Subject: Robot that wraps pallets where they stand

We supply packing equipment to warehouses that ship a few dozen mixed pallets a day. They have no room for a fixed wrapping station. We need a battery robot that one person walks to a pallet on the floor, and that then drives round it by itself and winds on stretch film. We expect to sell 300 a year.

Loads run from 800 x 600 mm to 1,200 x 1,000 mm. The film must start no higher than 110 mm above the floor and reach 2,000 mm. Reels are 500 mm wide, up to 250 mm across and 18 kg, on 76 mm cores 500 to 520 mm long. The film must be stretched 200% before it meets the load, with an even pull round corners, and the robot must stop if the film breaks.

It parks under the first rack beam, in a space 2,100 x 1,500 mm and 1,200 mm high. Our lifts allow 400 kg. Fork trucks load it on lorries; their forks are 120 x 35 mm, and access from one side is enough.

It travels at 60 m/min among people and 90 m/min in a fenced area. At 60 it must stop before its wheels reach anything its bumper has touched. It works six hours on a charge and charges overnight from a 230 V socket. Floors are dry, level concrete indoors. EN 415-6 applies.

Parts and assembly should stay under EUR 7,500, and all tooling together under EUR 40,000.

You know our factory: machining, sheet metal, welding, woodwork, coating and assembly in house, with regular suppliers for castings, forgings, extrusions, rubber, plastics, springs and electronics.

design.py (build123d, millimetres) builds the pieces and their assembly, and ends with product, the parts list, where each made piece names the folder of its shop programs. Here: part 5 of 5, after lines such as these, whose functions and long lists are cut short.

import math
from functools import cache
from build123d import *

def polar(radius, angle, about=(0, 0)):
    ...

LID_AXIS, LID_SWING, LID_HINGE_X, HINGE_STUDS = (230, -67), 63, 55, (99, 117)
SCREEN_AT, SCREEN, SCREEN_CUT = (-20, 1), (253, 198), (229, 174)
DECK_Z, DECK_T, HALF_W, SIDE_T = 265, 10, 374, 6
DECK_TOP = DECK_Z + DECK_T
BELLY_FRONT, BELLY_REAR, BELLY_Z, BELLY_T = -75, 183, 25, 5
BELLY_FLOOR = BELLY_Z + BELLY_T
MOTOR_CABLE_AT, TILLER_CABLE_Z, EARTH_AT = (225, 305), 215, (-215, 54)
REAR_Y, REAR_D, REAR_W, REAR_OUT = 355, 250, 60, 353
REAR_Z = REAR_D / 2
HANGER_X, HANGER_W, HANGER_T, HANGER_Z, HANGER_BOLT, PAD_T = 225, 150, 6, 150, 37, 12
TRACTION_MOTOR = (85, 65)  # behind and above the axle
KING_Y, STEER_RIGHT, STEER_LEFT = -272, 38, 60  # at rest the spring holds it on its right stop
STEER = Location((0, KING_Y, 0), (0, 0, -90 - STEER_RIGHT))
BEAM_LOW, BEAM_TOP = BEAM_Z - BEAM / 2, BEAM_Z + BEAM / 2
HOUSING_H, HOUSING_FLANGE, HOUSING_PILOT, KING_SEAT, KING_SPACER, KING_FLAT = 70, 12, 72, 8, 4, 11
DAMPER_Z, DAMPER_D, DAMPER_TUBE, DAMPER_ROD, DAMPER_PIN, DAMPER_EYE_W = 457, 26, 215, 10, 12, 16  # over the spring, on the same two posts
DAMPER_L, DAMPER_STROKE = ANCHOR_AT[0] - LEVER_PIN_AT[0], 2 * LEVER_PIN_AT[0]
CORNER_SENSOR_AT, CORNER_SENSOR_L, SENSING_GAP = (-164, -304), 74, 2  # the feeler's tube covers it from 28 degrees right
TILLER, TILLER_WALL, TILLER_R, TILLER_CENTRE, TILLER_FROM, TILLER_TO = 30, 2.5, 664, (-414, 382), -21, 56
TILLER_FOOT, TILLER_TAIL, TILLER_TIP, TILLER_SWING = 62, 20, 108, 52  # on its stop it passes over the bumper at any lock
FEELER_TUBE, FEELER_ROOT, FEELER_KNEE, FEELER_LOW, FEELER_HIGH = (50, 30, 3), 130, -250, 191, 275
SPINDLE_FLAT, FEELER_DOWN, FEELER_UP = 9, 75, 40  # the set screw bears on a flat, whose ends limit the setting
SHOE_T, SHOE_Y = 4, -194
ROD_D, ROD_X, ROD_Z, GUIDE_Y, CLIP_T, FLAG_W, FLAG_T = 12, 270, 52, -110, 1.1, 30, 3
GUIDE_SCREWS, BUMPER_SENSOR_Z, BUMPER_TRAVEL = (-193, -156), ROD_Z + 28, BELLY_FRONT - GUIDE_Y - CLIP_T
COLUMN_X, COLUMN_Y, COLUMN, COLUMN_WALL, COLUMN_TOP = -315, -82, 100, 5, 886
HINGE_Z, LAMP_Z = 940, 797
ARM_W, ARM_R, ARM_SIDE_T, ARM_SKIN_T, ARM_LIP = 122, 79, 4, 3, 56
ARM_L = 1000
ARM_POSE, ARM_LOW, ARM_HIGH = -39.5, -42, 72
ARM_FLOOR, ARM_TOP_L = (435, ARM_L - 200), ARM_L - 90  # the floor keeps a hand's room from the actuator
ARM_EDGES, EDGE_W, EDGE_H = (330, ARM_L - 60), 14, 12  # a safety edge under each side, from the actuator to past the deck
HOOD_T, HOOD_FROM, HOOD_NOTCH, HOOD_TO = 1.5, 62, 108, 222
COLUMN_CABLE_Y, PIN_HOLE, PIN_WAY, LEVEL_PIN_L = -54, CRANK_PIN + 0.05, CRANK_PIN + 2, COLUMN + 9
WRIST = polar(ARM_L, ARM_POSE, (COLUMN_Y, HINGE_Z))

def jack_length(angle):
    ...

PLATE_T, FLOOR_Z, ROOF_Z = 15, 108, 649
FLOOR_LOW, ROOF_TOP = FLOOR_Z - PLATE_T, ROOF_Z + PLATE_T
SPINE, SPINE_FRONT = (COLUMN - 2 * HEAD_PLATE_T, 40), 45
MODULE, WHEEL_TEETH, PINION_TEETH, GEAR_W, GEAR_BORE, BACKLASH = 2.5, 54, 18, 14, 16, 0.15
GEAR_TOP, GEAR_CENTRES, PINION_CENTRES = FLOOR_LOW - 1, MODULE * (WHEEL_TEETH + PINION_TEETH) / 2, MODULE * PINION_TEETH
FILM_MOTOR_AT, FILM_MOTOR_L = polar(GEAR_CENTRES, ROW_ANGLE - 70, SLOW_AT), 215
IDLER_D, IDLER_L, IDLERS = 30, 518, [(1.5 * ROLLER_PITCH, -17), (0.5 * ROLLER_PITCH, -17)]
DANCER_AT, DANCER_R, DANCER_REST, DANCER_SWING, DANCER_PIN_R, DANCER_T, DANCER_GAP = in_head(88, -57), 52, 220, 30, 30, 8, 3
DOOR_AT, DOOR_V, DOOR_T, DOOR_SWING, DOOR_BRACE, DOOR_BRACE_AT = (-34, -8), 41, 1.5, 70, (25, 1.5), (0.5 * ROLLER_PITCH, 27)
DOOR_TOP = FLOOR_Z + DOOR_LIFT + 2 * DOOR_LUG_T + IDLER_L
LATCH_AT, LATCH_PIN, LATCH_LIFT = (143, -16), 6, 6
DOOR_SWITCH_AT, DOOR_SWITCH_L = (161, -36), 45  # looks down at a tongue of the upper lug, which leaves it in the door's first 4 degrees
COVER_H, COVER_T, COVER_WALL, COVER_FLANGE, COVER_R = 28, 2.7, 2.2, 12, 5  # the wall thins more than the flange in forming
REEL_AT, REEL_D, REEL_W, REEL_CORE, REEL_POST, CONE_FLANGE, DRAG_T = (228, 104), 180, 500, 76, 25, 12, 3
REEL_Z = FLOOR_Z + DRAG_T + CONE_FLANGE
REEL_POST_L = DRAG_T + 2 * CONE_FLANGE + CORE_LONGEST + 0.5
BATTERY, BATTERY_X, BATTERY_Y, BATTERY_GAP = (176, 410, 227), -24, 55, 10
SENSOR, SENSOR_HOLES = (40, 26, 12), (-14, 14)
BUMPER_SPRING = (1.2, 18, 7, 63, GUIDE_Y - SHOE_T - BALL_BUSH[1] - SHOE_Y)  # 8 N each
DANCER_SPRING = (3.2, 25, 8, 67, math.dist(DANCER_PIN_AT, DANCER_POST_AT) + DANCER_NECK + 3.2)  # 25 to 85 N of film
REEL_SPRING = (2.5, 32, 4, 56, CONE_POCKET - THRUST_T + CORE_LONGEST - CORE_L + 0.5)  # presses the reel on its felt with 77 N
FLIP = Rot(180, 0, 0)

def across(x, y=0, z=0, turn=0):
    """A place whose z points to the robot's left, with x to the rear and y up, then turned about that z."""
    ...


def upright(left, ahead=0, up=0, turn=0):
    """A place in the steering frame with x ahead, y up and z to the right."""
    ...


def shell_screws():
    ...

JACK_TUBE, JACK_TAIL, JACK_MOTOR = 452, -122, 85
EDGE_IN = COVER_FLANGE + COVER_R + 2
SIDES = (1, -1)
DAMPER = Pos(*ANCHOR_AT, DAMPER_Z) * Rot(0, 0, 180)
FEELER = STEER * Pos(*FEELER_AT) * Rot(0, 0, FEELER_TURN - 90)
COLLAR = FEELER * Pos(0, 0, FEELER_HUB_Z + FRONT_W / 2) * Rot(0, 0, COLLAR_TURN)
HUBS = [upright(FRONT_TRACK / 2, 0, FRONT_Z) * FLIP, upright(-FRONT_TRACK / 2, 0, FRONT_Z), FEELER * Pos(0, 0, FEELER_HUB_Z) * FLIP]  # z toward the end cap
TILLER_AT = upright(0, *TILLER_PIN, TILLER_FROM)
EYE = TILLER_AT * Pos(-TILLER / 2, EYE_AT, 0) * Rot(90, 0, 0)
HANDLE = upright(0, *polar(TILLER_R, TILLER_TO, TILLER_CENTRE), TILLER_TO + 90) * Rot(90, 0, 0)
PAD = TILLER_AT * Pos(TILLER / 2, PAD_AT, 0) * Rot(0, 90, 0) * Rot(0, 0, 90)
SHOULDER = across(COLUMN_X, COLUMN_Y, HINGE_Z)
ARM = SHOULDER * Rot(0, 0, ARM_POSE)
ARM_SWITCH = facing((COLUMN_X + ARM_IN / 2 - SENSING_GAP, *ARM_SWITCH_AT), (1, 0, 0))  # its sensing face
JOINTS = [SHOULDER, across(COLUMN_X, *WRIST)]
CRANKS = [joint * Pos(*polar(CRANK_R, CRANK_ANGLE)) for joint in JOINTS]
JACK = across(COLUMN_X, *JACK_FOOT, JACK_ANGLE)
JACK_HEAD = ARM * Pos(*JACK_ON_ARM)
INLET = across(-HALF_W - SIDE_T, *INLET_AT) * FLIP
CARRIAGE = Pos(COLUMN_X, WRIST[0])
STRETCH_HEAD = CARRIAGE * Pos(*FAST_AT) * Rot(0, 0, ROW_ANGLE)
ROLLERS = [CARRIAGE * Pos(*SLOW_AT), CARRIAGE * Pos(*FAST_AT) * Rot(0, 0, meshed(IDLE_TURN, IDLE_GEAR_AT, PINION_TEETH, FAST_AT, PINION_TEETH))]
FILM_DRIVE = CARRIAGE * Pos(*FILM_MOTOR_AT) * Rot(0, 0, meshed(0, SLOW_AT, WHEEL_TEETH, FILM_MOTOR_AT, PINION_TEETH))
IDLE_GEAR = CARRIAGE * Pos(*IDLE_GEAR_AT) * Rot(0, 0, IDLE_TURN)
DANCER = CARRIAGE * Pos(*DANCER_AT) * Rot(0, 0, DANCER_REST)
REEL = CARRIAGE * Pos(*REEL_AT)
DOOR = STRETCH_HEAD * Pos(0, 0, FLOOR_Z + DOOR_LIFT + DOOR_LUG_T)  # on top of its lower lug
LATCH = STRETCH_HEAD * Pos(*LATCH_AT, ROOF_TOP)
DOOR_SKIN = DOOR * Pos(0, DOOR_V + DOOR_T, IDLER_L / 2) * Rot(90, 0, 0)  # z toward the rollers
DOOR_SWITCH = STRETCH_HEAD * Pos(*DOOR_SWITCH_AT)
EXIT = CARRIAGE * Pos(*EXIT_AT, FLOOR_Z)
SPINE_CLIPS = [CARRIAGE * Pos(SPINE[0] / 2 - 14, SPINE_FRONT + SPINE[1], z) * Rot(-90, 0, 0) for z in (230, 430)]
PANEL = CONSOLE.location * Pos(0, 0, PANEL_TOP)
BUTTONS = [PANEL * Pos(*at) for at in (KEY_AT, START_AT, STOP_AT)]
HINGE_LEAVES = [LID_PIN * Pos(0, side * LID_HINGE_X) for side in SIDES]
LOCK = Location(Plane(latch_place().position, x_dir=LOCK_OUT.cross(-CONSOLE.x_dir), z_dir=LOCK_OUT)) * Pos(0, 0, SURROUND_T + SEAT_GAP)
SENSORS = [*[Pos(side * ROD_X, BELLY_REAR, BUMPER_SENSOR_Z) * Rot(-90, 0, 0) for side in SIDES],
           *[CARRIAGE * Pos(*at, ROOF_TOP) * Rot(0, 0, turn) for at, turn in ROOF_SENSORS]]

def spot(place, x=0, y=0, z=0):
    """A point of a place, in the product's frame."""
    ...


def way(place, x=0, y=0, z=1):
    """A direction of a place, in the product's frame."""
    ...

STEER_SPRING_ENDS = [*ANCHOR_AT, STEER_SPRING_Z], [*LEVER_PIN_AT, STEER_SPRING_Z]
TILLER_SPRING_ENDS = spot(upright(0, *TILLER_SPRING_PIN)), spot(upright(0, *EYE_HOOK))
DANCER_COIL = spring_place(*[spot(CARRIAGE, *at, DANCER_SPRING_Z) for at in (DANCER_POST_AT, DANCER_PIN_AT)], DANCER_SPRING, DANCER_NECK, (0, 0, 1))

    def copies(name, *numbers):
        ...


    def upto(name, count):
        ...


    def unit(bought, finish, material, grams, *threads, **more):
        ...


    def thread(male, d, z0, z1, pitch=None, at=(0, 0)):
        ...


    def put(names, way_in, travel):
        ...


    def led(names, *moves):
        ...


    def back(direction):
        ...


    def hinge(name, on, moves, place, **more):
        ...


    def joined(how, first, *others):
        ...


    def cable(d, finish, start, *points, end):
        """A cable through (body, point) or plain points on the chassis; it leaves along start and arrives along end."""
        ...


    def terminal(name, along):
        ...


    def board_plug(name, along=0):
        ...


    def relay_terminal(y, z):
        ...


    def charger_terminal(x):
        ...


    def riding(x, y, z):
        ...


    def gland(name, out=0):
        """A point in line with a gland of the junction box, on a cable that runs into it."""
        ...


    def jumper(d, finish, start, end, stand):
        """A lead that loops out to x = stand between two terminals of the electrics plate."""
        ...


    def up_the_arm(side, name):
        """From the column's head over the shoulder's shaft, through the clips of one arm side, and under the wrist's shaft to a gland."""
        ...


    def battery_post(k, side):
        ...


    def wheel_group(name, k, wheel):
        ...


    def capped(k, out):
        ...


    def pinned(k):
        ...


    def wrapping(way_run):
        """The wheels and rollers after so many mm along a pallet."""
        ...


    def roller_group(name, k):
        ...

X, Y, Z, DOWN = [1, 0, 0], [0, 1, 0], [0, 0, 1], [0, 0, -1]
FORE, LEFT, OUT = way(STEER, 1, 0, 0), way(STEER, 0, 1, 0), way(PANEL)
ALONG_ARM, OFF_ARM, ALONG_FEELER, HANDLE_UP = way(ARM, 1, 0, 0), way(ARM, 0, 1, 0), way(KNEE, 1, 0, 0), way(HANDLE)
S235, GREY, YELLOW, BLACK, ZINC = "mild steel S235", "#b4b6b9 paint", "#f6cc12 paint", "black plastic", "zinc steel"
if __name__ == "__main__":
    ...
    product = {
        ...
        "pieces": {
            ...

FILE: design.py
            "Door switch": unit("inductive safety switch M12 24 V, flush, range 4 mm, closed while covered", "chrome", "brass", 25, thread(True, 12, 0, DOOR_SWITCH_L, 1)),
            "Arm switch": unit("inductive safety switch M12 24 V, flush, range 4 mm, closed while covered", "chrome", "brass", 25, thread(True, 12, 0, DOOR_SWITCH_L, 1)),
            "Floor safety edge": unit("self-adhesive pressure-sensitive safety edge 14 x 12, 8k2, made up to outline", "black rubber", "rubber EPDM", 150),
            "Arm safety edge": unit("self-adhesive pressure-sensitive safety edge 14 x 12, 610 long, side outlets, for series wiring to 8k2", "black rubber", "rubber EPDM", 90),
            "Photocell": unit("diffuse photocell 24 V with background suppression, set to 1 m", BLACK, "PBT", 25),
        },
        "bodies": {
            "chassis": ["Deck-1"],
            "left drive wheel": ["Half shaft-1", "Rear wheel-1", "End cap-4", "Cap lock washer-4", "Cap screw-4"],
            "right drive wheel": ["Half shaft-2", "Rear wheel-2", "End cap-5", "Cap lock washer-5", "Cap screw-5"],
            "steering": ["Kingpin-1", "Kingpin sleeve-1", "Kingpin spacer-1", "Steering lever-1", "Lever pin-1", "Steering beam-1", "Spring pin-1", "Tiller stop pin-1", "Stop plate-1", "Tiller stop screw-1",
                         "Tiller buffer-1", *upto("Stop nut", 2), "Front axle-1", "Pivot screw-1", "Pivot nut-1", "Tiller spring-1", "Feeler flange-1", "Feeler root tube-1", "Feeler low tube-1", "Feeler rising tube-1",
                         "Feeler tip tube-1", "Feeler end plate-1", "Spindle set screw-1", "Spindle nut-1", *upto("Kingpin inner ring", 2), *upto("Steering lug", 2),
                         *upto("Wheel inner ring", 4), *upto("Wheel spacer", 2), *upto("Flange screw", 3), *copies("End cap", 1, 2, 6), *copies("Cap lock washer", 1, 2, 6),
                         *copies("Cap screw", 1, 2, 6), "Damper washer-2", "Damper screw-2"],
            "damper case": ["Steering damper-1"],
            "damper rod": ["Damper rod-1"],
            "feeler spindle": ["Feeler spindle-1", "Spindle collar-1", "Collar screw-1", *copies("Wheel inner ring", 5, 6), "Wheel spacer-3", "End cap-3", "Cap lock washer-3", "Cap screw-3"],
            "left front wheel": ["Front wheel-1", *copies("Wheel outer ring", 1, 2)],
            "right front wheel": ["Front wheel-2", *copies("Wheel outer ring", 3, 4)],
            "feeler wheel": ["Feeler rim-1", "Feeler tyre-1", *copies("Wheel outer ring", 5, 6)],
            "tiller": ["Tiller-1", "Tiller bush-1", "Tiller eye-1", "Tiller wrap-1", "Upper handle-1", "Lower handle-1", "Drive switch-1", *upto("Grip", 2), *upto("Handle screw", 2),
                       "Tiller pad-1", *upto("Pad screw", 2)],
            # The hoop also flexes, and either end slides by itself
            "bumper": ["Bumper band-1", *upto("Bumper shoe", 2), *upto("Clamp strip", 2), *upto("Clamp screw", 8), *upto("Bumper rod", 2), *upto("Rod screw", 4), *upto("Rod clip", 2),
                       *upto("Bumper flag", 2)],
            "arm": ["Arm top-1", "Arm floor-1", "Seam pad-1", *upto("Arm side", 2), *upto("Joint shaft", 3), *upto("Shaft stop", 3), *upto("Shaft washer", 3),
                    *upto("Shaft screw", 3), *upto("Blind grommet", 2), *upto("Arm safety edge", 2), *upto("Cable clip", 4)],
            "level rod": ["Level rod-1", *upto("Level bush", 2)],
            "actuator case": ["Lift actuator-1"],
            "actuator rod": ["Actuator rod-1"],
            "carriage": ["Spine-1", "Floor plate-1", "Roof plate-1", "Level pin-2", *copies("Pin clip", 3, 4), "Film motor-1", "Dancer post-1", "Dancer spring-1", "Dancer sensor-1", "Photocell-1",
                         "Gear cover-1", "Gear pin-1", "Reel post-1", "Drag washer-1", "Reel knob-1", *upto("Wrist plate", 2), *upto("Wrist screw", 4), *upto("Dowel", 8), *copies("Joint bush", 3, 4),
                         *upto("Plate screw", 5), *upto("Roller outer ring", 4), *upto("Motor screw", 4), *upto("Dancer bush", 2), *upto("Sensor screw", 4), *upto("Cover screw", 5),
                         *upto("Door pin", 4), "Door washer-1", "Door switch-1", "Sensor nut-3", "Door latch-1", "Nip guard-1", *upto("Guard nut", 4), *upto("Guard screw", 4), "Floor safety edge-1",
                         "Junction box-1", *upto("Box screw", 2), *copies("Cable clip", 5, 6), "Reel spring-1", "Thrust washer-1", "Exit axle-1", *upto("Exit screw", 2)],
            "door": ["Door-1", "Door brace-1", "Door handle-1", "Door washer-2", *upto("Door screw", 2), *upto("Door lug", 2), *upto("Idler axle", 2), *upto("Idler screw", 4)],
            "latch pin": ["Latch pin-1"],
            "idle gear": ["Stretch pinion-3", "Gear bush-1"],
            **{name: [gear, *copies("Roller inner ring", k, k + 2), *[f"{piece}-{k}" for piece in ("Roller tube", "Roller sleeve", "Lower journal", "Upper journal", "Gear key", "Gear washer", "Gear lock washer", "Gear screw")]]
               for k, name, gear in ((1, "slow roller", "Stretch wheel-1"), (2, "fast roller", "Stretch pinion-1"))},
            "film motor shaft": ["Film motor shaft-1", "Stretch pinion-2", "Gear washer-3", "Gear lock washer-3", "Gear screw-3"],
            "inlet idler": ["Idler tube-1"],
            "outlet idler": ["Idler tube-2"],
            "dancer": ["Dancer shaft-1", "Dancer axle-1", "Dancer pin-1", "Dancer magnet-1", *upto("Dancer arm", 2), *upto("Dancer screw", 2)],
            "dancer roller": ["Dancer tube-1"],
            "exit idler": ["Exit tube-1"],
            "reel": ["Film reel-1", *upto("Reel cone", 2)],
            "lid": ["Console surround-1", "Panel-1", "Touchscreen-1", "Screen glass-1", "Key switch-1", "Start button-1", "Emergency stop-1", "Lid lock-1", "Lock nut-1", *upto("Hinge arm", 2),
                    *upto("Screen screw", 4), *upto("Button nut", 3), *upto("Panel stud", 10), *upto("Stud washer", 10), *upto("Stud nut", 10)],
            "lock cam": ["Lock plug-1", "Lock cam-1", "Cam screw-1"],
        },
        "joins": [
            # MIG welds, in jigs, before coating
            *joined("weld", "Deck-1", "Belly-1", "Left side plate-1", "Right side plate-1", "Left shell rail-1", "Right shell rail-1", "Anchor post-1", "Column-1",
                    *upto("Fork pocket", 2), *upto("Axle hanger", 2), *upto("Battery kerb", 2), *upto("Stop post", 2)),
            *joined("weld", "Belly-1", "Left side plate-1", "Right side plate-1"),
            # The pockets' ends tie the deck to the side plates on both sides of the actuator's slot; the seams lie in the mouths, dressed flush
            *[[pocket, side, "weld"] for pocket in upto("Fork pocket", 2) for side in ("Left side plate-1", "Right side plate-1")],
            *[[f"Axle hanger-{k}", f"Axle nut-{2 * k - n}", "weld"] for k in (1, 2) for n in (0, 1)],
            ["Left side plate-1", "Bumper rest-1", "weld"], ["Right side plate-1", "Bumper rest-2", "weld"],
            *joined("weld", "Column-1", *upto("Head plate", 2)),
            *joined("weld", "Steering beam-1", "Kingpin-1", "Spring pin-1", "Stop plate-1", *upto("Steering lug", 2)),
            *[[lug, other, "weld"] for lug in upto("Steering lug", 2) for other in ("Front axle-1", "Tiller stop pin-1")],
            ["Steering lever-1", "Lever pin-1", "weld"],
            *joined("weld", "Tiller-1", "Tiller eye-1", *upto("Grip", 2)),
            *joined("weld", "Feeler root tube-1", "Feeler flange-1", "Feeler low tube-1"), *joined("weld", "Feeler rising tube-1", "Feeler low tube-1", "Feeler tip tube-1"),
            ["Feeler tip tube-1", "Feeler end plate-1", "weld"],
            *[[side, skin, "weld"] for side in upto("Arm side", 2) for skin in ("Arm top-1", "Arm floor-1")],
            *joined("weld", "Arm side-2", *upto("Shaft stop", 3)),
            *joined("weld", "Dancer shaft-1", *upto("Dancer arm", 2)), *[[lug, other, "weld"] for lug in upto("Door lug", 2) for other in ("Door-1", "Door brace-1")],
            # Pressed seats. Every screw without a lock nut or lock washer goes in with thread locker, which is no piece here
            *joined("press", "Kingpin housing-1", *upto("Kingpin outer ring", 2)),
            *[[wheel, f"Wheel outer ring-{2 * k + n}", "press"] for k, wheel in enumerate(("Front wheel-1", "Front wheel-2", "Feeler rim-1")) for n in (1, 2)],
            *[[plate, f"Joint bush-{k + 1}", "press"] for k, plate in enumerate(upto("Head plate", 2) + upto("Wrist plate", 2) + upto("Actuator rib", 2))],
            *joined("press", "Spine-1", *upto("Dowel", 8)), *joined("press", "Nip guard-1", *upto("Guard nut", 4)), *joined("press", "Panel-1", *upto("Panel stud", 10)),
            *joined("press", "Level rod-1", *upto("Level bush", 2)), ["Tiller-1", "Tiller bush-1", "press"],
            *joined("press", "Floor plate-1", "Dancer bush-1", *upto("Door pin", 3)), ["Stretch pinion-3", "Gear bush-1", "press"],
            *joined("press", "Roof plate-1", "Dancer bush-2", "Door pin-4", "Dancer post-1"), ["Dancer arm-2", "Dancer pin-1", "press"],
            *[[f"Roller tube-{k}", f"{end} journal-{k}", "press"] for k in (1, 2) for end in ("Lower", "Upper")],
            *[[f"{end} journal-{k}", f"Roller inner ring-{k + n}", "press"] for k in (1, 2) for end, n in (("Lower", 0), ("Upper", 2))],
            # Bonded; the rollers' lower bearings are set in retaining compound and the upper ones float, and the screen's glass comes bonded in its unit
            *[[f"Roller tube-{k}", f"Roller sleeve-{k}", "glue"] for k in (1, 2)], *[[f"Stop post-{k}", f"Stop buffer-{k}", "glue"] for k in (1, 2)],
            ["Gear cover-1", "Floor safety edge-1", "glue"], *joined("glue", "Arm floor-1", *upto("Arm safety edge", 2)), *joined("glue", "Floor plate-1", *upto("Roller outer ring", 2)),
            *[[piece, f"Cable clip-{2 * k + n}", "glue"] for k, piece in enumerate(("Arm side-1", "Arm side-2", "Spine-1")) for n in (1, 2)],
            ["Dancer shaft-1", "Dancer magnet-1", "glue"],
            ["Shell-1", "Hinge block-1", "glue"], ["Arm top-1", "Seam pad-1", "glue"],
            ["Tiller-1", "Tiller wrap-1", "glue"], ["Touchscreen-1", "Screen glass-1", "glue"], ["DIN rail-1", "Safety relay-1", "snap"],
            *[[f"Bumper rod-{k}", f"Rod clip-{k}", "snap"] for k in (1, 2)], *[[f"Level pin-{k}", f"Pin clip-{2 * k - n}", "snap"] for k in (1, 2) for n in (0, 1)],
            ["Film reel-1", "Reel cone-1", "rests"], ["Reel cone-2", "Film reel-1", "rests"],
        ],
        "joints": [
            hinge("left drive", "chassis", "left drive wheel", across(HANGER_X, REAR_Y, REAR_Z)),
            hinge("right drive", "chassis", "right drive wheel", across(-HANGER_X, REAR_Y, REAR_Z)),
            hinge("steer", "chassis", "steering", Pos(0, KING_Y, DECK_TOP + HOUSING_H / 2), range=[0, STEER_RIGHT + STEER_LEFT]),
            hinge("damper foot", "chassis", "damper case", DAMPER),
            {"name": "damper", "type": "slide", "on": "damper case", "moves": "damper rod", "at": spot(DAMPER, DAMPER_TUBE), "axis": way(DAMPER, 1, 0, 0), "range": [0, DAMPER_STROKE]},
            hinge("left front", "steering", "left front wheel", HUBS[0]),
            hinge("right front", "steering", "right front wheel", HUBS[1] * FLIP),
            {"name": "feeler height", "type": "slide", "on": "steering", "moves": "feeler spindle", "at": spot(FEELER, 0, 0, FEELER_HIGH), "axis": Z, "range": [-FEELER_DOWN, FEELER_UP],
             "holds_by": ["Spindle set screw-1", "Feeler spindle-1"]},
            hinge("feeler", "feeler spindle", "feeler wheel", HUBS[2] * FLIP),
            hinge("tiller", "steering", "tiller", TILLER_AT * FLIP, range=[0, TILLER_SWING]),
            {"name": "bumper", "type": "slide", "on": "chassis", "moves": "bumper", "at": [ROD_X, GUIDE_Y, ROD_Z], "axis": Y, "range": [0, BUMPER_TRAVEL]},
            hinge("lift", "chassis", "arm", SHOULDER, range=[ARM_LOW - ARM_POSE, ARM_HIGH - ARM_POSE], holds_by=["Lift actuator-1", "Actuator rod-1"]),
            hinge("wrist", "arm", "carriage", JOINTS[1]),
            hinge("level", "chassis", "level rod", CRANKS[0]),
            hinge("actuator foot", "chassis", "actuator case", JACK),
            {"name": "actuator", "type": "slide", "on": "actuator case", "moves": "actuator rod", "at": spot(JACK, JACK_TUBE), "axis": way(JACK, 1, 0, 0),
             "range": [jack_length(angle) - jack_length(ARM_POSE) for angle in (ARM_LOW, ARM_HIGH)]},
            hinge("film drive", "carriage", "film motor shaft", FILM_DRIVE * Pos(0, 0, FLOOR_Z)),
            hinge("slow roller", "carriage", "slow roller", ROLLERS[0] * Pos(0, 0, FLOOR_Z)),
            hinge("idle gear", "carriage", "idle gear", IDLE_GEAR * Pos(0, 0, GEAR_TOP - GEAR_W / 2)),
            hinge("fast roller", "carriage", "fast roller", ROLLERS[1] * Pos(0, 0, FLOOR_Z)),
            {"name": "door latch", "type": "slide", "on": "carriage", "moves": "latch pin", "at": spot(LATCH), "axis": Z, "range": [0, LATCH_LIFT], "holds_by": ["Door latch-1", "Latch pin-1"]},
            hinge("door", "carriage", "door", DOOR * Pos(*DOOR_AT), range=[0, DOOR_SWING], holds_by="hand", after={"door latch": LATCH_LIFT}),
            *[hinge(name, "door", name, DOOR * Pos(*at, 10)) for name, at in zip(("inlet idler", "outlet idler"), IDLERS)],
            hinge("dancer", "carriage", "dancer", DANCER * Pos(0, 0, ROOF_Z - 6) * FLIP, range=[0, DANCER_SWING]),
            hinge("dancer roller", "dancer", "dancer roller", DANCER * Pos(DANCER_R, 0, ROOF_Z - 20)),
            hinge("exit idler", "carriage", "exit idler", EXIT * Pos(0, 0, 10)),
            hinge("reel", "carriage", "reel", REEL * Pos(0, 0, REEL_Z)),
            hinge("lid lock", "lid", "lock cam", LOCK, holds_by=["Lid lock-1", "Lock plug-1"]),
            hinge("lid", "chassis", "lid", HINGE_LEAVES[0] * Rot(90, 0, 0), range=[0, LID_SWING], holds_by=["Hinge leaf-1", "Hinge arm-1"], after={"lid lock": 180}),
        ],
        "stops": [
            {"joint": "steer", "at": 0, "between": ["Steering lever-1", "Stop buffer-1"]},
            {"joint": "steer", "at": STEER_RIGHT + STEER_LEFT, "between": ["Steering lever-1", "Stop buffer-2"]},
            *[{"joint": "feeler height", "at": at, "between": ["Feeler spindle-1", "Spindle set screw-1"]} for at in (-FEELER_DOWN, FEELER_UP)],
            {"joint": "door", "at": 0, "between": ["Door lug-1", "Door pin-2"]},
            {"joint": "door", "at": DOOR_SWING, "between": ["Door lug-1", "Door pin-3"]},
            *[{"joint": "door latch", "at": at, "between": ["Latch pin-1", "Door latch-1"]} for at in (0, LATCH_LIFT)],
            {"joint": "lid", "at": 0, "between": ["Console surround-1", "Shell-1"]},
            {"joint": "lid", "at": LID_SWING, "between": ["Hinge arm-1", "Hinge leaf-1"]},
            {"joint": "tiller", "at": 0, "between": ["Tiller-1", "Tiller buffer-1"]},
            {"joint": "tiller", "at": TILLER_SWING, "between": ["Tiller pad-1", "Tiller stop pin-1"]},
            {"joint": "bumper", "at": 0, "between": ["Rod clip-1", "Bumper guide-1"]},
            {"joint": "bumper", "at": BUMPER_TRAVEL, "between": ["Rod clip-1", "Belly-1"]},
            *[{"joint": "dancer", "at": angle, "between": ["Dancer pin-1", "Roof plate-1"]} for angle in (0, DANCER_SWING)],
        ],
        "loops": [
            {"between": ["level rod", "carriage"], "at": spot(CRANKS[1]), "axis": X},
            {"between": ["actuator rod", "arm"], "at": spot(JACK_HEAD), "axis": X},
            {"between": ["damper rod", "steering"], "at": spot(DAMPER, DAMPER_L), "axis": Z},
        ],
        "couples": [
            {"follows": "slow roller", "drive": "film drive", "ratio": -PINION_TEETH / WHEEL_TEETH, "between": ["Stretch wheel-1", "Stretch pinion-2"]},
            {"follows": "idle gear", "drive": "slow roller", "ratio": -WHEEL_TEETH / PINION_TEETH, "between": ["Stretch pinion-3", "Stretch wheel-1"]},
            {"follows": "fast roller", "drive": "idle gear", "ratio": -1, "between": ["Stretch pinion-1", "Stretch pinion-3"]},
        ],
        "springs": [
            {"copy": "Steering spring-1", "from": ["chassis", STEER_SPRING_ENDS[0]], "to": ["steering", STEER_SPRING_ENDS[1]]},
            {"copy": "Tiller spring-1", "from": ["steering", TILLER_SPRING_ENDS[0]], "to": ["tiller", TILLER_SPRING_ENDS[1]]},
            {"copy": "Dancer spring-1", "from": ["carriage", spot(DANCER_COIL)], "to": ["dancer", spot(DANCER_COIL, 0, 0, DANCER_SPRING[4])]},
            {"copy": "Reel spring-1", "from": ["reel", spot(REEL, 0, 0, FLOOR_Z + REEL_POST_L - REEL_SPRING[4])], "to": ["carriage", spot(REEL, 0, 0, FLOOR_Z + REEL_POST_L)]},
            *[{"copy": f"Bumper spring-{k + 1}", "from": ["bumper", [side * ROD_X, SHOE_Y, ROD_Z]], "to": ["chassis", [side * ROD_X, SHOE_Y + BUMPER_SPRING[4], ROD_Z]]} for k, side in enumerate(SIDES)],
        ],
        "rolls": {"along": [0, -1, 0], "wheels": [["left drive", "Rear wheel-1"], ["right drive", "Rear wheel-2"]]},
        "drives": [
            # One motor of 1.27 N m, through 25:1 at 85%, shared by the differential. Among people the safety relay holds it to GUARDED_SPEED, 458 degrees a second, and with the arm up to ARM_UP_SPEED, 306
            {"joint": "left drive", "by": ["Transaxle-1", "Half shaft-1"], "rated": 13.5, "peak": 27, "speed": 690, "brake": True, "with": "right drive"},
            {"joint": "right drive", "by": ["Transaxle-1", "Half shaft-2"], "rated": 13.5, "peak": 27, "speed": 690, "brake": True, "with": "left drive"},
            {"joint": "actuator", "by": ["Lift actuator-1", "Actuator rod-1"], "rated": 3500, "peak": 4500, "speed": 17, "brake": True},
            {"joint": "film drive", "by": ["Film motor-1", "Film motor shaft-1"], "rated": 5, "peak": 10, "speed": 2580},
        ],
        "tools": [{"on": "Floor plate-1", "at": spot(REEL, 0, 0, REEL_Z + REEL_W / 2), "payload_kg": 18}],
        # Supply rails:
        #   230 V mains, while charging only: fused inlet, earth screw in the belly, charger (thermal cut-out; its contact holds the safety relay off)
        #   24 V battery (two 12 V 110 Ah in series): 80 A fuse, isolator under the lid, two contactors in series, fuse block; 16 mm2
        #   24 V drives, behind the contactors, each on its own pair: traction driver (50 A fuse, 10 mm2), lift driver (15 A, 2.5 mm2), film driver (25 A, 4 mm2)
        #   24 V ahead of the contactors, 4 mm2: charger (12 A, 15 A fuse); control (5 A fuse) through the key switch to board, safety relay, touchscreen, sensors and lamp
        #   5 V 0.1 A from the board's regulator
        # Loads and inputs:
        #   traction motor (21 A, 42 peak), its brake and Hall sensor: traction driver, 2 x 6 mm2 and 5 cores through the deck
        #   lift actuator (9 A, 14 peak), its brake, encoder and limit switches: lift driver, 2 x 1.5 mm2 and 6 cores through the belly
        #   film motor (13 A, 25 peak), its encoder: junction box, then 2 x 2.5 mm2 and 6 cores down the arm's left side to the film driver
        #   door switch, the carriage's safety edge and the arm's two (in series): junction box, then 8 cores down the arm's right side to the safety relay
        #   emergency stop, both bumper switches and the arm switch: safety relay, two channels each
        #   speed: the board keeps to GUARDED_SPEED, and the safety relay trips above it, from the Hall sensor by way of the traction driver's lead;
        #     only the relay's fenced-area setting releases 90 m/min. The board also lowers the arm at a quarter speed through its last 10 degrees
        #   arm up: among people board and relay hold to ARM_UP_SPEED while the arm switch is open; the board slows to it before it lifts the arm, and lets the robot only creep in reverse
        #   safety relay: takes away the drivers' enable, drops both contactors and reads back their mirror contacts; the brakes then close
        #   key held on override: the relay mutes bumper and edges, never the emergency stop, and the board allows only creeping back and raising the arm
        #   key, start button, tiller switch, corner sensor: board inputs; lamp and buzzer: board output; touchscreen and drivers: the board's RS-485 bus
        # The console's leads hang in a loop that lets the lid open, and end in one plug. A lead of several cores is drawn as one cable
        "cables": [
            # Battery and drives
            cable(9, "black rubber", Z, battery_post(0, -1), (BATTERY_X, -120, 575), battery_post(1, -1), end=DOWN),
            cable(9, "red rubber", Z, battery_post(0, 1), (100, 250, 585), (180, 262, 618), (246, 225, 596), terminal("fuse", 20), end=back(X)),
            jumper(9, "red rubber", terminal("fuse", -18), terminal("isolator", 14), 252),
            jumper(9, "red rubber", terminal("isolator", -14), terminal("contactor 1", -15), 300),
            jumper(9, "red rubber", terminal("contactor 1", 15), terminal("contactor 2", -15), 264),
            jumper(9, "red rubber", terminal("contactor 2", 15), terminal("branches", 32), 268),
            jumper(5, "red rubber", terminal("contactor 1", -6), terminal("branches", -24), 270),
            jumper(8, "red rubber", terminal("branches", 20), terminal("traction", 50), 310),
            jumper(5, "red rubber", terminal("branches", 9), terminal("lift", 28), 316),
            jumper(5, "red rubber", terminal("branches", 0), terminal("film", 28), 326),
            cable(9, "black rubber", Z, battery_post(1, 1), (-60, 275, 565), (110, 335, 510), (235, 340, 440), (288, 290, 400), terminal("traction", 34), end=back(X)),
            jumper(5, "black rubber", terminal("traction", -52), terminal("lift", 19), 250),
            jumper(5, "black rubber", terminal("traction", -44), terminal("film", 19), 310),
            cable(13, "black rubber", X, terminal("traction", 10), (290, 245, 372), (250, 298, 325), ("chassis", (MOTOR_CABLE_AT[0] - 3, MOTOR_CABLE_AT[1] + 2, DECK_Z), DOWN), (175, 300, 215), (122, 312, 200),
                  (110, REAR_Y + TRACTION_MOTOR[0] - 73, 200), end=Y),
            cable(8, "black rubber", X, terminal("lift", 0), (255, 48, 340), (250, 40, DECK_Z), (180, 25, 190), (0, 10, 165), (-110, 15, 186), ("actuator case", spot(JACK, -70, 0, JACK_MOTOR + 29)), end=back(X)),
            # Up the column and down the arm: their way is longest with the arm down
            cable(10, "black rubber", X, terminal("film", 0), (262, -50, 340), (255, -30, DECK_Z), (170, -45, 200), (-150, -56, 190), (-262, -54, 195),
                  ("chassis", (COLUMN_X + 6, COLUMN_CABLE_Y + 1, DECK_Z), Z), (-300, -70, 400), *up_the_arm(1, "trunk"), end=Z),
            cable(7, "black rubber", X, relay_terminal(-28, -40), (280, 25, 390), (280, 15, DECK_Z), (180, -30, 160), (-150, -56, 150), (-275, -54, 175),
                  ("chassis", (COLUMN_X - 5, COLUMN_CABLE_Y + 5, DECK_Z), Z), (-330, -62, 400), *up_the_arm(-1, "safety"), end=Z),
            # Carriage
            cable(9, "black rubber", Z, riding(*FILM_MOTOR_AT, FLOOR_Z + FILM_MOTOR_L + 20), riding(50, 132, 450), riding(86, 104, 528), ("carriage", spot(CARRIAGE, 100, 62, 551), back(Y)), gland("motor"), end=back(X)),
            cable(4, "black rubber", way(SENSORS[2], 1, 0, 0), ("carriage", spot(SENSORS[2], SENSOR[0] / 2, 0, 6)), riding(42, 135, ROOF_TOP + 4), riding(36, 85, ROOF_TOP + 5), riding(23, 40, ROOF_TOP + 3),
                  gland("dancer"), end=DOWN),
            cable(4, "black rubber", way(SENSORS[3], 0, 1, 0), ("carriage", spot(SENSORS[3], 0, SENSOR[1] / 2, 6)), riding(-24, 38, ROOF_TOP + 2), gland("photocell"), end=DOWN),
            cable(4, "black rubber", Z, ("carriage", spot(DOOR_SWITCH, 0, 0, DOOR_TOP + SENSING_GAP + DOOR_SWITCH_L)), riding(80, 143, ROOF_TOP + 47), riding(78, 102, ROOF_TOP + 26), riding(86, 54, 625),
                  riding(83, 28, 590), gland("door"), end=back(X)),
            cable(4, "black rubber", back(Y), riding(70, SPINE_FRONT + EDGE_IN, FLOOR_LOW - COVER_H - EDGE_H / 2), riding(70, 36, 80), riding(62, 44, 125), riding(35, 93, 175),
                  *[("carriage", spot(clip, 0, y, 8), Z) for clip in SPINE_CLIPS for y in (14, -14)], riding(45, 90, 485), riding(88, 46, 520), gland("floor edge"), end=back(X)),
            cable(4, "black rubber", back(X), *[("arm", spot(ARM, ARM_FLOOR[1] - 20, -ARM_R - 4, side * (ARM_W / 2 - EDGE_W))) for side in SIDES], end=back(X)),
            cable(4, "black rubber", back(X), ("arm", spot(ARM, ARM_FLOOR[1] + 20, -ARM_R - 6, ARM_W / 2 - EDGE_W)), ("arm", spot(ARM, ARM_FLOOR[1] + 44, -ARM_R + 1, 24)), ("arm", spot(ARM, ARM_L - 110, -56, 27)),
                  ("arm", spot(ARM, ARM_L - 10, -38, 31), ALONG_ARM), ("carriage", spot(CARRIAGE, 31, 38, WRIST[1]), Z), ("carriage", spot(CARRIAGE, 31, 36, WRIST[1] + 80), Z),
                  riding(70, 28, 450), riding(90, 22, 485), gland("arm edge"), end=back(X)),
            # Tiller, lamp and sensors
            cable(4, "black rubber", way(HANDLE, -1, 0, 0), ("tiller", spot(HANDLE, TILLER_TIP + 2, 7)),
                  *[("tiller", spot(upright(-7, *polar(TILLER_R, angle, TILLER_CENTRE)))) for angle in range(TILLER_TO, TILLER_FROM - 1, -11)],
                  ("tiller", spot(TILLER_AT, -10.25, 0), way(TILLER_AT, 0, -1, 0)), ("tiller", spot(TILLER_AT, -10.25, -TILLER_TAIL), way(TILLER_AT, 0, -1, 0)),
                  ("steering", spot(STEER, 135, 0, 58)), ("steering", spot(STEER, 80, 0, 78)), ("steering", spot(STEER, -25, 0, 80)), ("steering", spot(STEER, -66, 0, 130)), ("steering", spot(STEER, -66, 0, 190)),
                  ("chassis", (0, BELLY_FRONT - 30, TILLER_CABLE_Z), Y), ("chassis", (0, BELLY_FRONT + 10, TILLER_CABLE_Z), Y), (120, -20, 225), (235, -15, 280), (285, -40, 400), board_plug("tiller"), end=back(X)),
            cable(5, "black rubber", Y, (COLUMN_X, COLUMN_Y - COLUMN / 2 + 12, LAMP_Z), (-315, -90, 760), (-318, -80, 400), ("chassis", (COLUMN_X - 3, COLUMN_CABLE_Y - 7, DECK_Z), DOWN),
                  (-270, -64, 185), (-150, -64, 170), (170, -32, 178), (275, -10, DECK_Z), (295, 0, 400), board_plug("lamp"), end=back(X)),
            cable(4, "black rubber", back(X), spot(ARM_SWITCH, 0, 0, -DOOR_SWITCH_L), ("chassis", (-326, -50, 785), DOWN), (-318, -44, 400), ("chassis", (COLUMN_X + 2, COLUMN_CABLE_Y + 9, DECK_Z), DOWN),
                  (-266, -42, 182), (-150, -44, 172), (175, -8, 172), (256, 12, DECK_Z), (272, 50, 410), relay_terminal(-17, -40), end=back(X)),
            cable(4, "black rubber", Z, (*CORNER_SENSOR_AT, BEAM_TOP + SENSING_GAP + CORNER_SENSOR_L), (-130, -308, 360), (-80, -300, 440), (10, -260, 500), (180, -185, 505), (240, -110, 470), board_plug("corner"), end=back(X)),
            cable(4, "black rubber", Z, spot(SENSORS[0], 0, -SENSOR[1] / 2, 6), (272, 215, 140), (274, 290, 185), (248, 308, 215),
                  ("chassis", (MOTOR_CABLE_AT[0] + 7, MOTOR_CABLE_AT[1] + 2, DECK_Z), Z), (236, 305, 295), (285, 290, 335), (322, 170, 385), (290, 102, 430), relay_terminal(17, -40), end=back(X)),
            cable(4, "black rubber", Z, spot(SENSORS[1], 0, -SENSOR[1] / 2, 6), ("chassis", (-235, 196, 135), X), ("chassis", (100, 198, 140), X), (165, 255, 175), (186, 295, 205),
                  ("chassis", (MOTOR_CABLE_AT[0] + 2, MOTOR_CABLE_AT[1] - 7, DECK_Z), Z), (231, 293, 292), (262, 255, 315), (318, 175, 370), (296, 100, 422), relay_terminal(6, -40), end=back(X)),

            # Mains and charger
            cable(7, "black rubber", X, spot(INLET, 0, 0, -30), (-150, 110, 165), (10, 60, 160), charger_terminal(20), end=DOWN),
            cable(4, "green rubber", X, spot(INLET, 0, 8, -30), (-265, 108, 140), (-258, 80, 70), (-256, 58, 38), (EARTH_AT[0] - 16, EARTH_AT[1], BELLY_FLOOR + 2.5), end=X),
            cable(5, "red rubber", Z, charger_terminal(200), (228, 48, DECK_Z), (330, 150, 400), (300, 225, 545), terminal("branches", -12), end=back(X)),
            cable(5, "black rubber", Z, charger_terminal(185), (214, 52, DECK_Z), (280, 130, 345), (275, 190, 400), terminal("traction", -12), end=back(X)),
            cable(4, "black rubber", Z, charger_terminal(170), (202, 54, DECK_Z), (270, 75, 340), (272, 66, 410), relay_terminal(-6, -40), end=back(X)),
            # Control
            jumper(5, "red rubber", terminal("branches", -33), terminal("socket", 22), 280),
            jumper(5, "red rubber", terminal("socket", 14), board_plug("supply", 3), 228),
            jumper(5, "black rubber", terminal("traction", -34), board_plug("supply", -3), 305),
            jumper(4, "black rubber", relay_terminal(28, 40), terminal("contactor 1", 4), 280),
            jumper(4, "black rubber", relay_terminal(14, 40), terminal("contactor 2", 0), 290),
            jumper(4, "black rubber", relay_terminal(-28, 40), board_plug("relay"), 255),
            jumper(4, "black rubber", relay_terminal(-14, 40), terminal("socket", 7), 268),
            jumper(4, "black rubber", relay_terminal(28, -40), terminal("traction", -24), 262),
            jumper(4, "black rubber", terminal("traction", -18), terminal("lift", 10), 275),
            jumper(4, "black rubber", terminal("lift", -20), terminal("film", 10), 236),
            jumper(4, "black rubber", board_plug("drivers"), terminal("film", -14), 240),
            jumper(5, "black rubber", terminal("socket", -5), board_plug("screen"), 225),
            jumper(4, "black rubber", terminal("socket", 1), board_plug("buttons"), 225),
            *[cable(5, "black rubber", back(OUT), ("lid", start), (60, 170, 596 + 7 * k), (-90, 150, 596 + 7 * k), (-130, 40, 590 + 7 * k), (-20, -90, 594 + 7 * k), (150, -130 - 6 * k, 606 + 2 * k),
                    (215, -128 - 6 * k, 602), (240 - 5 * k, -102 - 4 * k, 586), terminal("socket", -11 - 5 * k), end=back(X))
              for k, start in enumerate([spot(PANEL, SCREEN_AT[0] + 90, SCREEN_AT[1], -38), *[spot(button, 0, 0, -48) for button in BUTTONS]])],
        ],
        "order": [
            # Chassis
            {"put": ["Deck-1"]}, put(upto("Fork pocket", 2), DOWN, 50),
            *[step for k in (1, 2) for step in ({"group": f"hanger {k}", "steps": [{"put": [f"Axle hanger-{k}"]}, put(copies("Axle nut", 2 * k - 1, 2 * k), Z, 15)]}, put(f"@hanger {k}", DOWN, 20))],
            put("Belly-1", DOWN, 20),
            put("Left side plate-1", X, 20), put("Right side plate-1", back(X), 20), put(upto("Bumper rest", 2), back(Y), 50),
            {"group": "column", "steps": [{"put": ["Column-1"]}, put(upto("Head plate", 2), Z, 20)]}, put("@column", Z, 20), put(["Anchor post-1", *upto("Stop post", 2)], Z, 20),
            put(["Left shell rail-1", "Right shell rail-1", *upto("Battery kerb", 2)], Z, 20), put(upto("Stop buffer", 2), Z, 30), put("Warning lamp-1", back(Y), 20),
            put("Arm switch-1", X, 50), put("Sensor nut-4", X, 15),
            put("Deck grommet-2", Z, 15), led("Deck grommet-1", [0, 0, -30], [80, 75, 0], [0, 0, 100]), put("Belly grommet-1", back(Y), 400),
            put(upto("Bumper switch", 2), Y, 20), put(upto("Switch screw", 4), Y, 20), put(copies("Ball bushing", 3, 4), Y, 35), put(copies("Bushing screw", 5, 6, 7, 8), Y, 15),
            put(upto("Counterweight", 2), Z, 100), put(upto("Weight screw", 4), Z, 110),
            # Traction
            put(["Transaxle-1", *upto("Half shaft", 2)], Y, 200), put(upto("Axle bolt", 4), DOWN, 40),
            put("Rear wheel-1", X, 65), *capped(4, X), put("Rear wheel-2", back(X), 65), *capped(5, back(X)),
            # Steering and feeler
            {"group": "kingpin bearings", "steps": [{"put": ["Kingpin housing-1"]}, put(["Kingpin outer ring-1", "Kingpin inner ring-1"], DOWN, 35), put("Kingpin sleeve-1", Z, 50),
                                                    put(["Kingpin outer ring-2", "Kingpin inner ring-2"], Z, 20)]},
            put("@kingpin bearings", Z, 20), put(upto("Housing screw", 4), Z, 70),
            {"group": "steering", "steps": [
                {"put": ["Steering beam-1"]}, put("Kingpin-1", Z, 95), put("Spring pin-1", LEFT, 95), put("Stop plate-1", FORE, 10), put(upto("Steering lug", 2), DOWN, 10),
                put("Front axle-1", LEFT, 210), put("Tiller stop pin-1", LEFT, 50),
                {"group": "stop screw", "steps": [{"put": ["Tiller stop screw-1"]}, put("Stop nut-1", back(FORE), 25)]}, put("@stop screw", FORE, 15),
                {"group": "buffer", "steps": [{"put": ["Tiller buffer-1"]}, put("Stop nut-2", back(FORE), 25)]}, put("@buffer", FORE, 15), put("Tiller spring-1", FORE, 200),
                wheel_group("left front wheel", 0, [{"put": ["Front wheel-1"]}]), put("@left front wheel", LEFT, 55), *capped(1, LEFT),
                wheel_group("right front wheel", 1, [{"put": ["Front wheel-2"]}]), put("@right front wheel", back(LEFT), 55), *capped(2, back(LEFT))]},
            {"group": "corner sensor", "steps": [{"put": ["Corner sensor-1"]}, put("Sensor nut-2", Z, 25)]}, put("@corner sensor", DOWN, 30), put("Sensor nut-1", Z, 15),
            put("@steering", DOWN, 340), put("Kingpin spacer-1", Z, 20),
            {"group": "lever", "steps": [{"put": ["Steering lever-1"]}, put("Lever pin-1", Z, 15)]}, put("@lever", Z, 15), *capped(6, Z), put("Steering spring-1", Z, 110),
            put(["Steering damper-1", "Damper rod-1"], Z, 25), put(upto("Damper washer", 2), Z, 10), put(upto("Damper screw", 2), Z, 15),
            {"group": "feeler arm", "steps": [
                {"put": ["Feeler flange-1"]}, put("Feeler root tube-1", back(LEFT), 20), put("Feeler low tube-1", ALONG_FEELER, 20), put("Feeler rising tube-1", ALONG_FEELER, 20),
                put("Feeler tip tube-1", ALONG_FEELER, 20), put("Feeler end plate-1", ALONG_FEELER, 20)]},
            put("@feeler arm", FORE, 200), put(upto("Flange screw", 3), back(LEFT), 20), put("Feeler spindle-1", Z, 160), put("Spindle set screw-1", ALONG_FEELER, 55),
            put("Spindle nut-1", ALONG_FEELER, 15), put("Spindle collar-1", DOWN, 70),
            wheel_group("feeler wheel", 2, [{"put": ["Feeler rim-1", "Feeler tyre-1"]}]), put("@feeler wheel", DOWN, 70), *capped(3, DOWN),
            put("Collar screw-1", way(COLLAR, 1, 0, 0), 10),
            # Belly and bumper
            put("Earth lug-1", Z, 260), put("Earth screw-1", Z, 15), put("Charger-1", Z, 260), put(copies("Unit screw", 21, 22), Z, 15),
            put("Mains inlet-1", back(X), 45), put(upto("Inlet screw", 2), back(X), 12),
            *[step for k in (1, 2) for step in (
                {"group": f"guide {k}", "steps": [{"put": [f"Bumper guide-{k}"]}, put(f"Ball bushing-{k}", back(Y), 20), put(copies("Bushing screw", 2 * k - 1, 2 * k), back(Y), 15)]}, put(f"@guide {k}", back(Y), 150))],
            put(copies("Guide screw", 1, 2), X, 15), put(copies("Guide screw", 3, 4), back(X), 15),
            {"group": "bumper", "steps": [
                {"put": ["Bumper band-1"]}, put("Bumper shoe-1", back(X), 20), put("Bumper shoe-2", X, 20), put("Clamp strip-1", X, 10), put("Clamp strip-2", back(X), 10),
                put(copies("Clamp screw", 1, 2, 3, 4), X, 15), put(copies("Clamp screw", 5, 6, 7, 8), back(X), 15), put(upto("Bumper rod", 2), Y, 20), put(upto("Rod screw", 2), back(Y), 20),
                put(upto("Bumper spring", 2), Y, 400)]},
            put("@bumper", back(Y), 340), put(upto("Rod clip", 2), DOWN, 20), put(upto("Bumper flag", 2), DOWN, 60), put(copies("Rod screw", 3, 4), Y, 20),
            # Arm
            {"group": "actuator", "steps": [
                {"put": ["Lift actuator-1", "Actuator rod-1"]},
                {"group": "left rib", "steps": [{"put": ["Actuator rib-1"]}, put("Joint bush-5", back(X), 20)]}, put("@left rib", X, 25),
                {"group": "right rib", "steps": [{"put": ["Actuator rib-2"]}, put("Joint bush-6", X, 20)]}, put("@right rib", back(X), 25),
                put("Actuator plate-1", way(JACK, 1, 0, 0), 550), put(upto("Rib screw", 4), Z, 25)]},
            put("@actuator", way(JACK, 1, 0, 0), 220), put(upto("Actuator screw", 4), Z, 20), put("Joint bush-1", X, 20), put("Joint bush-2", back(X), 20),
            {"group": "level rod", "steps": [{"put": ["Level rod-1"]}, put(upto("Level bush", 2), X, 45)]}, put("@level rod", Z, 60), put("Level pin-1", X, 115), put(copies("Pin clip", 1, 2), Z, 30),
            put("Nose hood-1", way(SHOULDER, *polar(1, (HOOD_FROM + HOOD_TO) / 2), 0), 80), put(upto("Hood screw", 2), Z, 12),
            {"group": "arm", "steps": [
                {"put": ["Arm side-1"]}, put(["Arm top-1", "Arm floor-1"], back(X), 20), put("Arm side-2", back(X), 20), put(upto("Shaft stop", 3), back(X), 10), put("Seam pad-1", Z, 20),
                *[step for k, side in zip((1, 3), SIDES) for step in (led(f"Cable clip-{k}", [-12 * side, 0, 0], [-160 * v for v in OFF_ARM]), led(f"Cable clip-{k + 1}", [-12 * side, 0, 0], [400 * v for v in ALONG_ARM]))],
                put(upto("Arm safety edge", 2), back(OFF_ARM), 20)]},
            led("@arm", [45 * v for v in OFF_ARM], [1200 * v for v in ALONG_ARM]), *pinned(1), *pinned(2),
            # Film carriage
            {"group": "carriage", "steps": [
                {"put": ["Spine-1"]}, put(copies("Dowel", 1, 2), X, 15), put(copies("Dowel", 3, 4), back(X), 15), put(copies("Dowel", 5, 6), DOWN, 15), put(copies("Dowel", 7, 8), Z, 15),
                *[step for k, out in ((1, X), (2, back(X))) for step in (put(f"Wrist plate-{k}", out, 20), put(copies("Wrist screw", 2 * k - 1, 2 * k), out, 35), put(f"Joint bush-{k + 2}", out, 20))],
                put(copies("Cable clip", 5, 6), Y, 10), put("Junction box-1", back(Y), 20), put(upto("Box screw", 2), back(Y), 70),
                {"group": "floor", "steps": [{"put": ["Floor plate-1"]}, put("Dancer bush-1", Z, 20), put(copies("Door pin", 2, 3), DOWN, 35)]},
                put("@floor", DOWN, 20), put("Reel post-1", Z, 20), put(copies("Plate screw", 1, 2, 3), DOWN, 35),
                roller_group("slow roller", 1), put("@slow roller", Z, 40), roller_group("fast roller", 2), put("@fast roller", Z, 40),
                {"group": "guard", "steps": [{"put": ["Nip guard-1"]}, put(copies("Guard nut", 1, 2), Z, 10), put(copies("Guard nut", 3, 4), DOWN, 10)]},
                led("@guard", [0, 0, 4], [22 * v for v in way(STRETCH_HEAD, 0, -1, 0)], [0, 0, 580]), put(copies("Guard screw", 1, 2), DOWN, 25),
                put(["Film motor-1", "Film motor shaft-1"], Z, 40), put(upto("Motor screw", 4), DOWN, 30), put(["Exit axle-1", "Exit tube-1"], back(X), 40), put("Exit screw-1", DOWN, 35),
                {"group": "dancer", "steps": [{"put": ["Dancer shaft-1"]}, put("Dancer arm-1", DOWN, 25), put("Dancer arm-2", Z, 25), put(["Dancer axle-1", "Dancer tube-1"], way(DANCER, 1, 0, 0), 40),
                                              put("Dancer screw-1", DOWN, 25), put("Dancer screw-2", Z, 25), put(["Dancer pin-1", "Dancer magnet-1"], Z, 12)]},
                put("@dancer", Z, 580), put("Door washer-1", back(X), 40),
                {"group": "door", "steps": [{"put": ["Door-1"]}, put("Door lug-1", DOWN, 20), put("Door brace-1", Z, 20), put("Door lug-2", Z, 20),
                                            put("Door handle-1", back(way(DOOR_SKIN)), 20), put(upto("Door screw", 2), way(DOOR_SKIN), 15),
                                            *[put([f"Idler axle-{k}", f"Idler tube-{k}"], way(DOOR, 0, -1, 0), 40) for k in (1, 2)], put(upto("Idler screw", 2), DOWN, 25), put(copies("Idler screw", 3, 4), Z, 25)]},
                put("@door", way(DOOR, 0, 1, 0), 120), put("Door pin-1", DOWN, 35),
                {"group": "roof", "steps": [{"put": ["Roof plate-1"]}, put("Dancer bush-2", DOWN, 20), put("Dancer post-1", Z, 25)]},
                put("@roof", Z, 50), put([*copies("Plate screw", 4, 5), *copies("Guard screw", 3, 4), "Exit screw-2"], Z, 35), put("Door washer-2", back(X), 40), put("Door pin-4", Z, 35),
                put(["Door latch-1", "Latch pin-1"], Z, 30), put("Door switch-1", Z, 25), put("Sensor nut-3", Z, 30),
                *[put(f"Gear key-{k + 1}", way(roller, 1, 0, 0), 8) for k, roller in enumerate(ROLLERS)],
                put("Stretch wheel-1", DOWN, 20), put(upto("Stretch pinion", 2), DOWN, 20), put(upto("Gear washer", 3), DOWN, 10), put(upto("Gear lock washer", 3), DOWN, 10), put(upto("Gear screw", 3), DOWN, 15),
                {"group": "idle gear", "steps": [{"put": ["Stretch pinion-3"]}, put("Gear bush-1", Z, 20)]}, put("@idle gear", DOWN, 20), put("Gear pin-1", DOWN, 40),
                put("Gear cover-1", DOWN, 35), put(upto("Cover screw", 5), DOWN, 35), put("Floor safety edge-1", DOWN, 15),
                put("Dancer spring-1", Z, 20), put(["Dancer sensor-1", "Photocell-1"], Z, 20), put(upto("Sensor screw", 4), Z, 20), put("Drag washer-1", Z, 560), put("Reel cone-1", Z, 560)]},
            put("@carriage", Y, 200), *pinned(3), put("Level pin-2", back(X), 125),
            led(copies("Pin clip", 3, 4), [75 * v for v in ALONG_ARM], [0, 0, 120]),
            put("Blind grommet-1", X, 15), put("Blind grommet-2", back(X), 15),
            # Electrics
            put("Electrics plate-1", Z, 20), put(upto("Foot screw", 3), Z, 15),
            put(["Traction driver-1", "Main fuse-1", "Battery isolator-1", "Branch fuses-1", "Console socket-1", "DIN rail-1", *upto("Main contactor", 2), *upto("Motor driver", 2)], X, 20),
            put(upto("Unit screw", 20), X, 15), put("Safety relay-1", X, 20),
            put(upto("Board spacer", 4), X, 10), put("Control board-1", X, 10), put(upto("Board screw", 4), X, 20),
            put(upto("Battery", 2), Z, 330), put(upto("Tie rod", 2), Z, 250), put("Battery strap-1", Z, 40), put(upto("Tie nut", 2), Z, 25),
            # Shell and console
            {"group": "shell", "steps": [
                {"put": ["Shell-1"]}, put("Hinge block-1", DOWN, 700),
                {"group": "console", "steps": [
                    {"put": ["Console surround-1"]}, {"group": "panel", "steps": [{"put": ["Panel-1"]}, put(upto("Panel stud", 10), OUT, 15)]}, put("@panel", OUT, 60),
                    put(upto("Stud washer", 6), back(OUT), 12), put(upto("Stud nut", 6), back(OUT), 12),
                    put(["Touchscreen-1", "Screen glass-1"], OUT, 60), put(upto("Screen screw", 4), back(OUT), 10),
                    put(["Key switch-1", "Start button-1", "Emergency stop-1"], OUT, 70), put(upto("Button nut", 3), back(OUT), 50)]},
                put("@console", OUT, 100), *[put([f"Hinge arm-{k}", f"Hinge leaf-{k}"], back(OUT), 30) for k in (1, 2)], put(upto("Hinge screw", 8), DOWN, 20),
                *[led(copies(name, k, k + 1), [-12 * v for v in OUT], [0, 25 * side, 0], [-100 * v for v in OUT], [0, 0, -500]) for name in ("Stud washer", "Stud nut") for k, side in zip((7, 9), SIDES)],
                put(["Lid lock-1", "Lock plug-1"], way(LOCK), 20), *[put(name, back(way(LOCK)), 15) for name in ("Lock nut-1", "Lock cam-1", "Cam screw-1")]]},
            led("@shell", [0, 0, 120], [0, -30, 0], [0, 0, 700]), *[put(f"Shell screw-{k + 1}", way(place), 14) for k, place in enumerate(shell_screws())],
            # Tiller and film
            {"group": "tiller", "steps": [
                {"put": ["Tiller-1"]}, put("Tiller eye-1", way(EYE, -1, 0, 0), 10), put("Grip-1", back(LEFT), 20), put("Grip-2", LEFT, 20), put("Tiller bush-1", LEFT, 35),
                put("Tiller pad-1", way(PAD), 10), put(upto("Pad screw", 2), way(PAD), 12),
                put("Upper handle-1", HANDLE_UP, 30), put("Drive switch-1", back(HANDLE_UP), 30), put("Lower handle-1", back(HANDLE_UP), 30), put(upto("Handle screw", 2), back(HANDLE_UP), 55),
                {"put": ["Tiller wrap-1"], "in_place": "wound"}]},
            put("@tiller", way(upright(0), *polar(1, 35), 0), 120), put("Pivot screw-1", LEFT, 65), put("Pivot nut-1", back(LEFT), 20),
            put("Film reel-1", Z, 560), put("Reel cone-2", Z, 70), put("Thrust washer-1", Z, 45), put("Reel spring-1", Z, 40), put("Reel knob-1", Z, 45),
        ],
        "show": [
            {"move": {"steer": STEER_RIGHT}, "seconds": 0.8},
            {"move": {**wrapping(500), "lift": 55, "dancer": 15}, "seconds": 1.6, "steady": True},
            {"move": {**wrapping(1000), "lift": ARM_HIGH - ARM_POSE, "dancer": 8}, "seconds": 1.6, "steady": True},
            {"move": {**wrapping(1500), "lift": 0, "dancer": 0}, "seconds": 2.2},
            {"move": {"steer": 0, "tiller": 45}, "seconds": 0.9},
            {"move": {"tiller": 0}, "seconds": 0.6},
        ],
        # The spine's dowel holes are reamed through its plates, screwed up and held in line by mandrels in the wrist's bores and the rollers' seats; the five then stay a set
        "tolerances": {"together": [["Spine", plate] for plate in ("Wrist plate", "Floor plate", "Roof plate")]},
        "carries": [{"on": ["Floor plate-1"], "newtons": 180}],
        "spec": {"grams": 340000,
                 "volts": 24, "watts": 850, "run_hours": 6,
                 "work": [{"drive": "actuator", "by": "motor", "out": "lift", "travel": ARM_HIGH - ARM_LOW, "rated": 3500}]},
    }
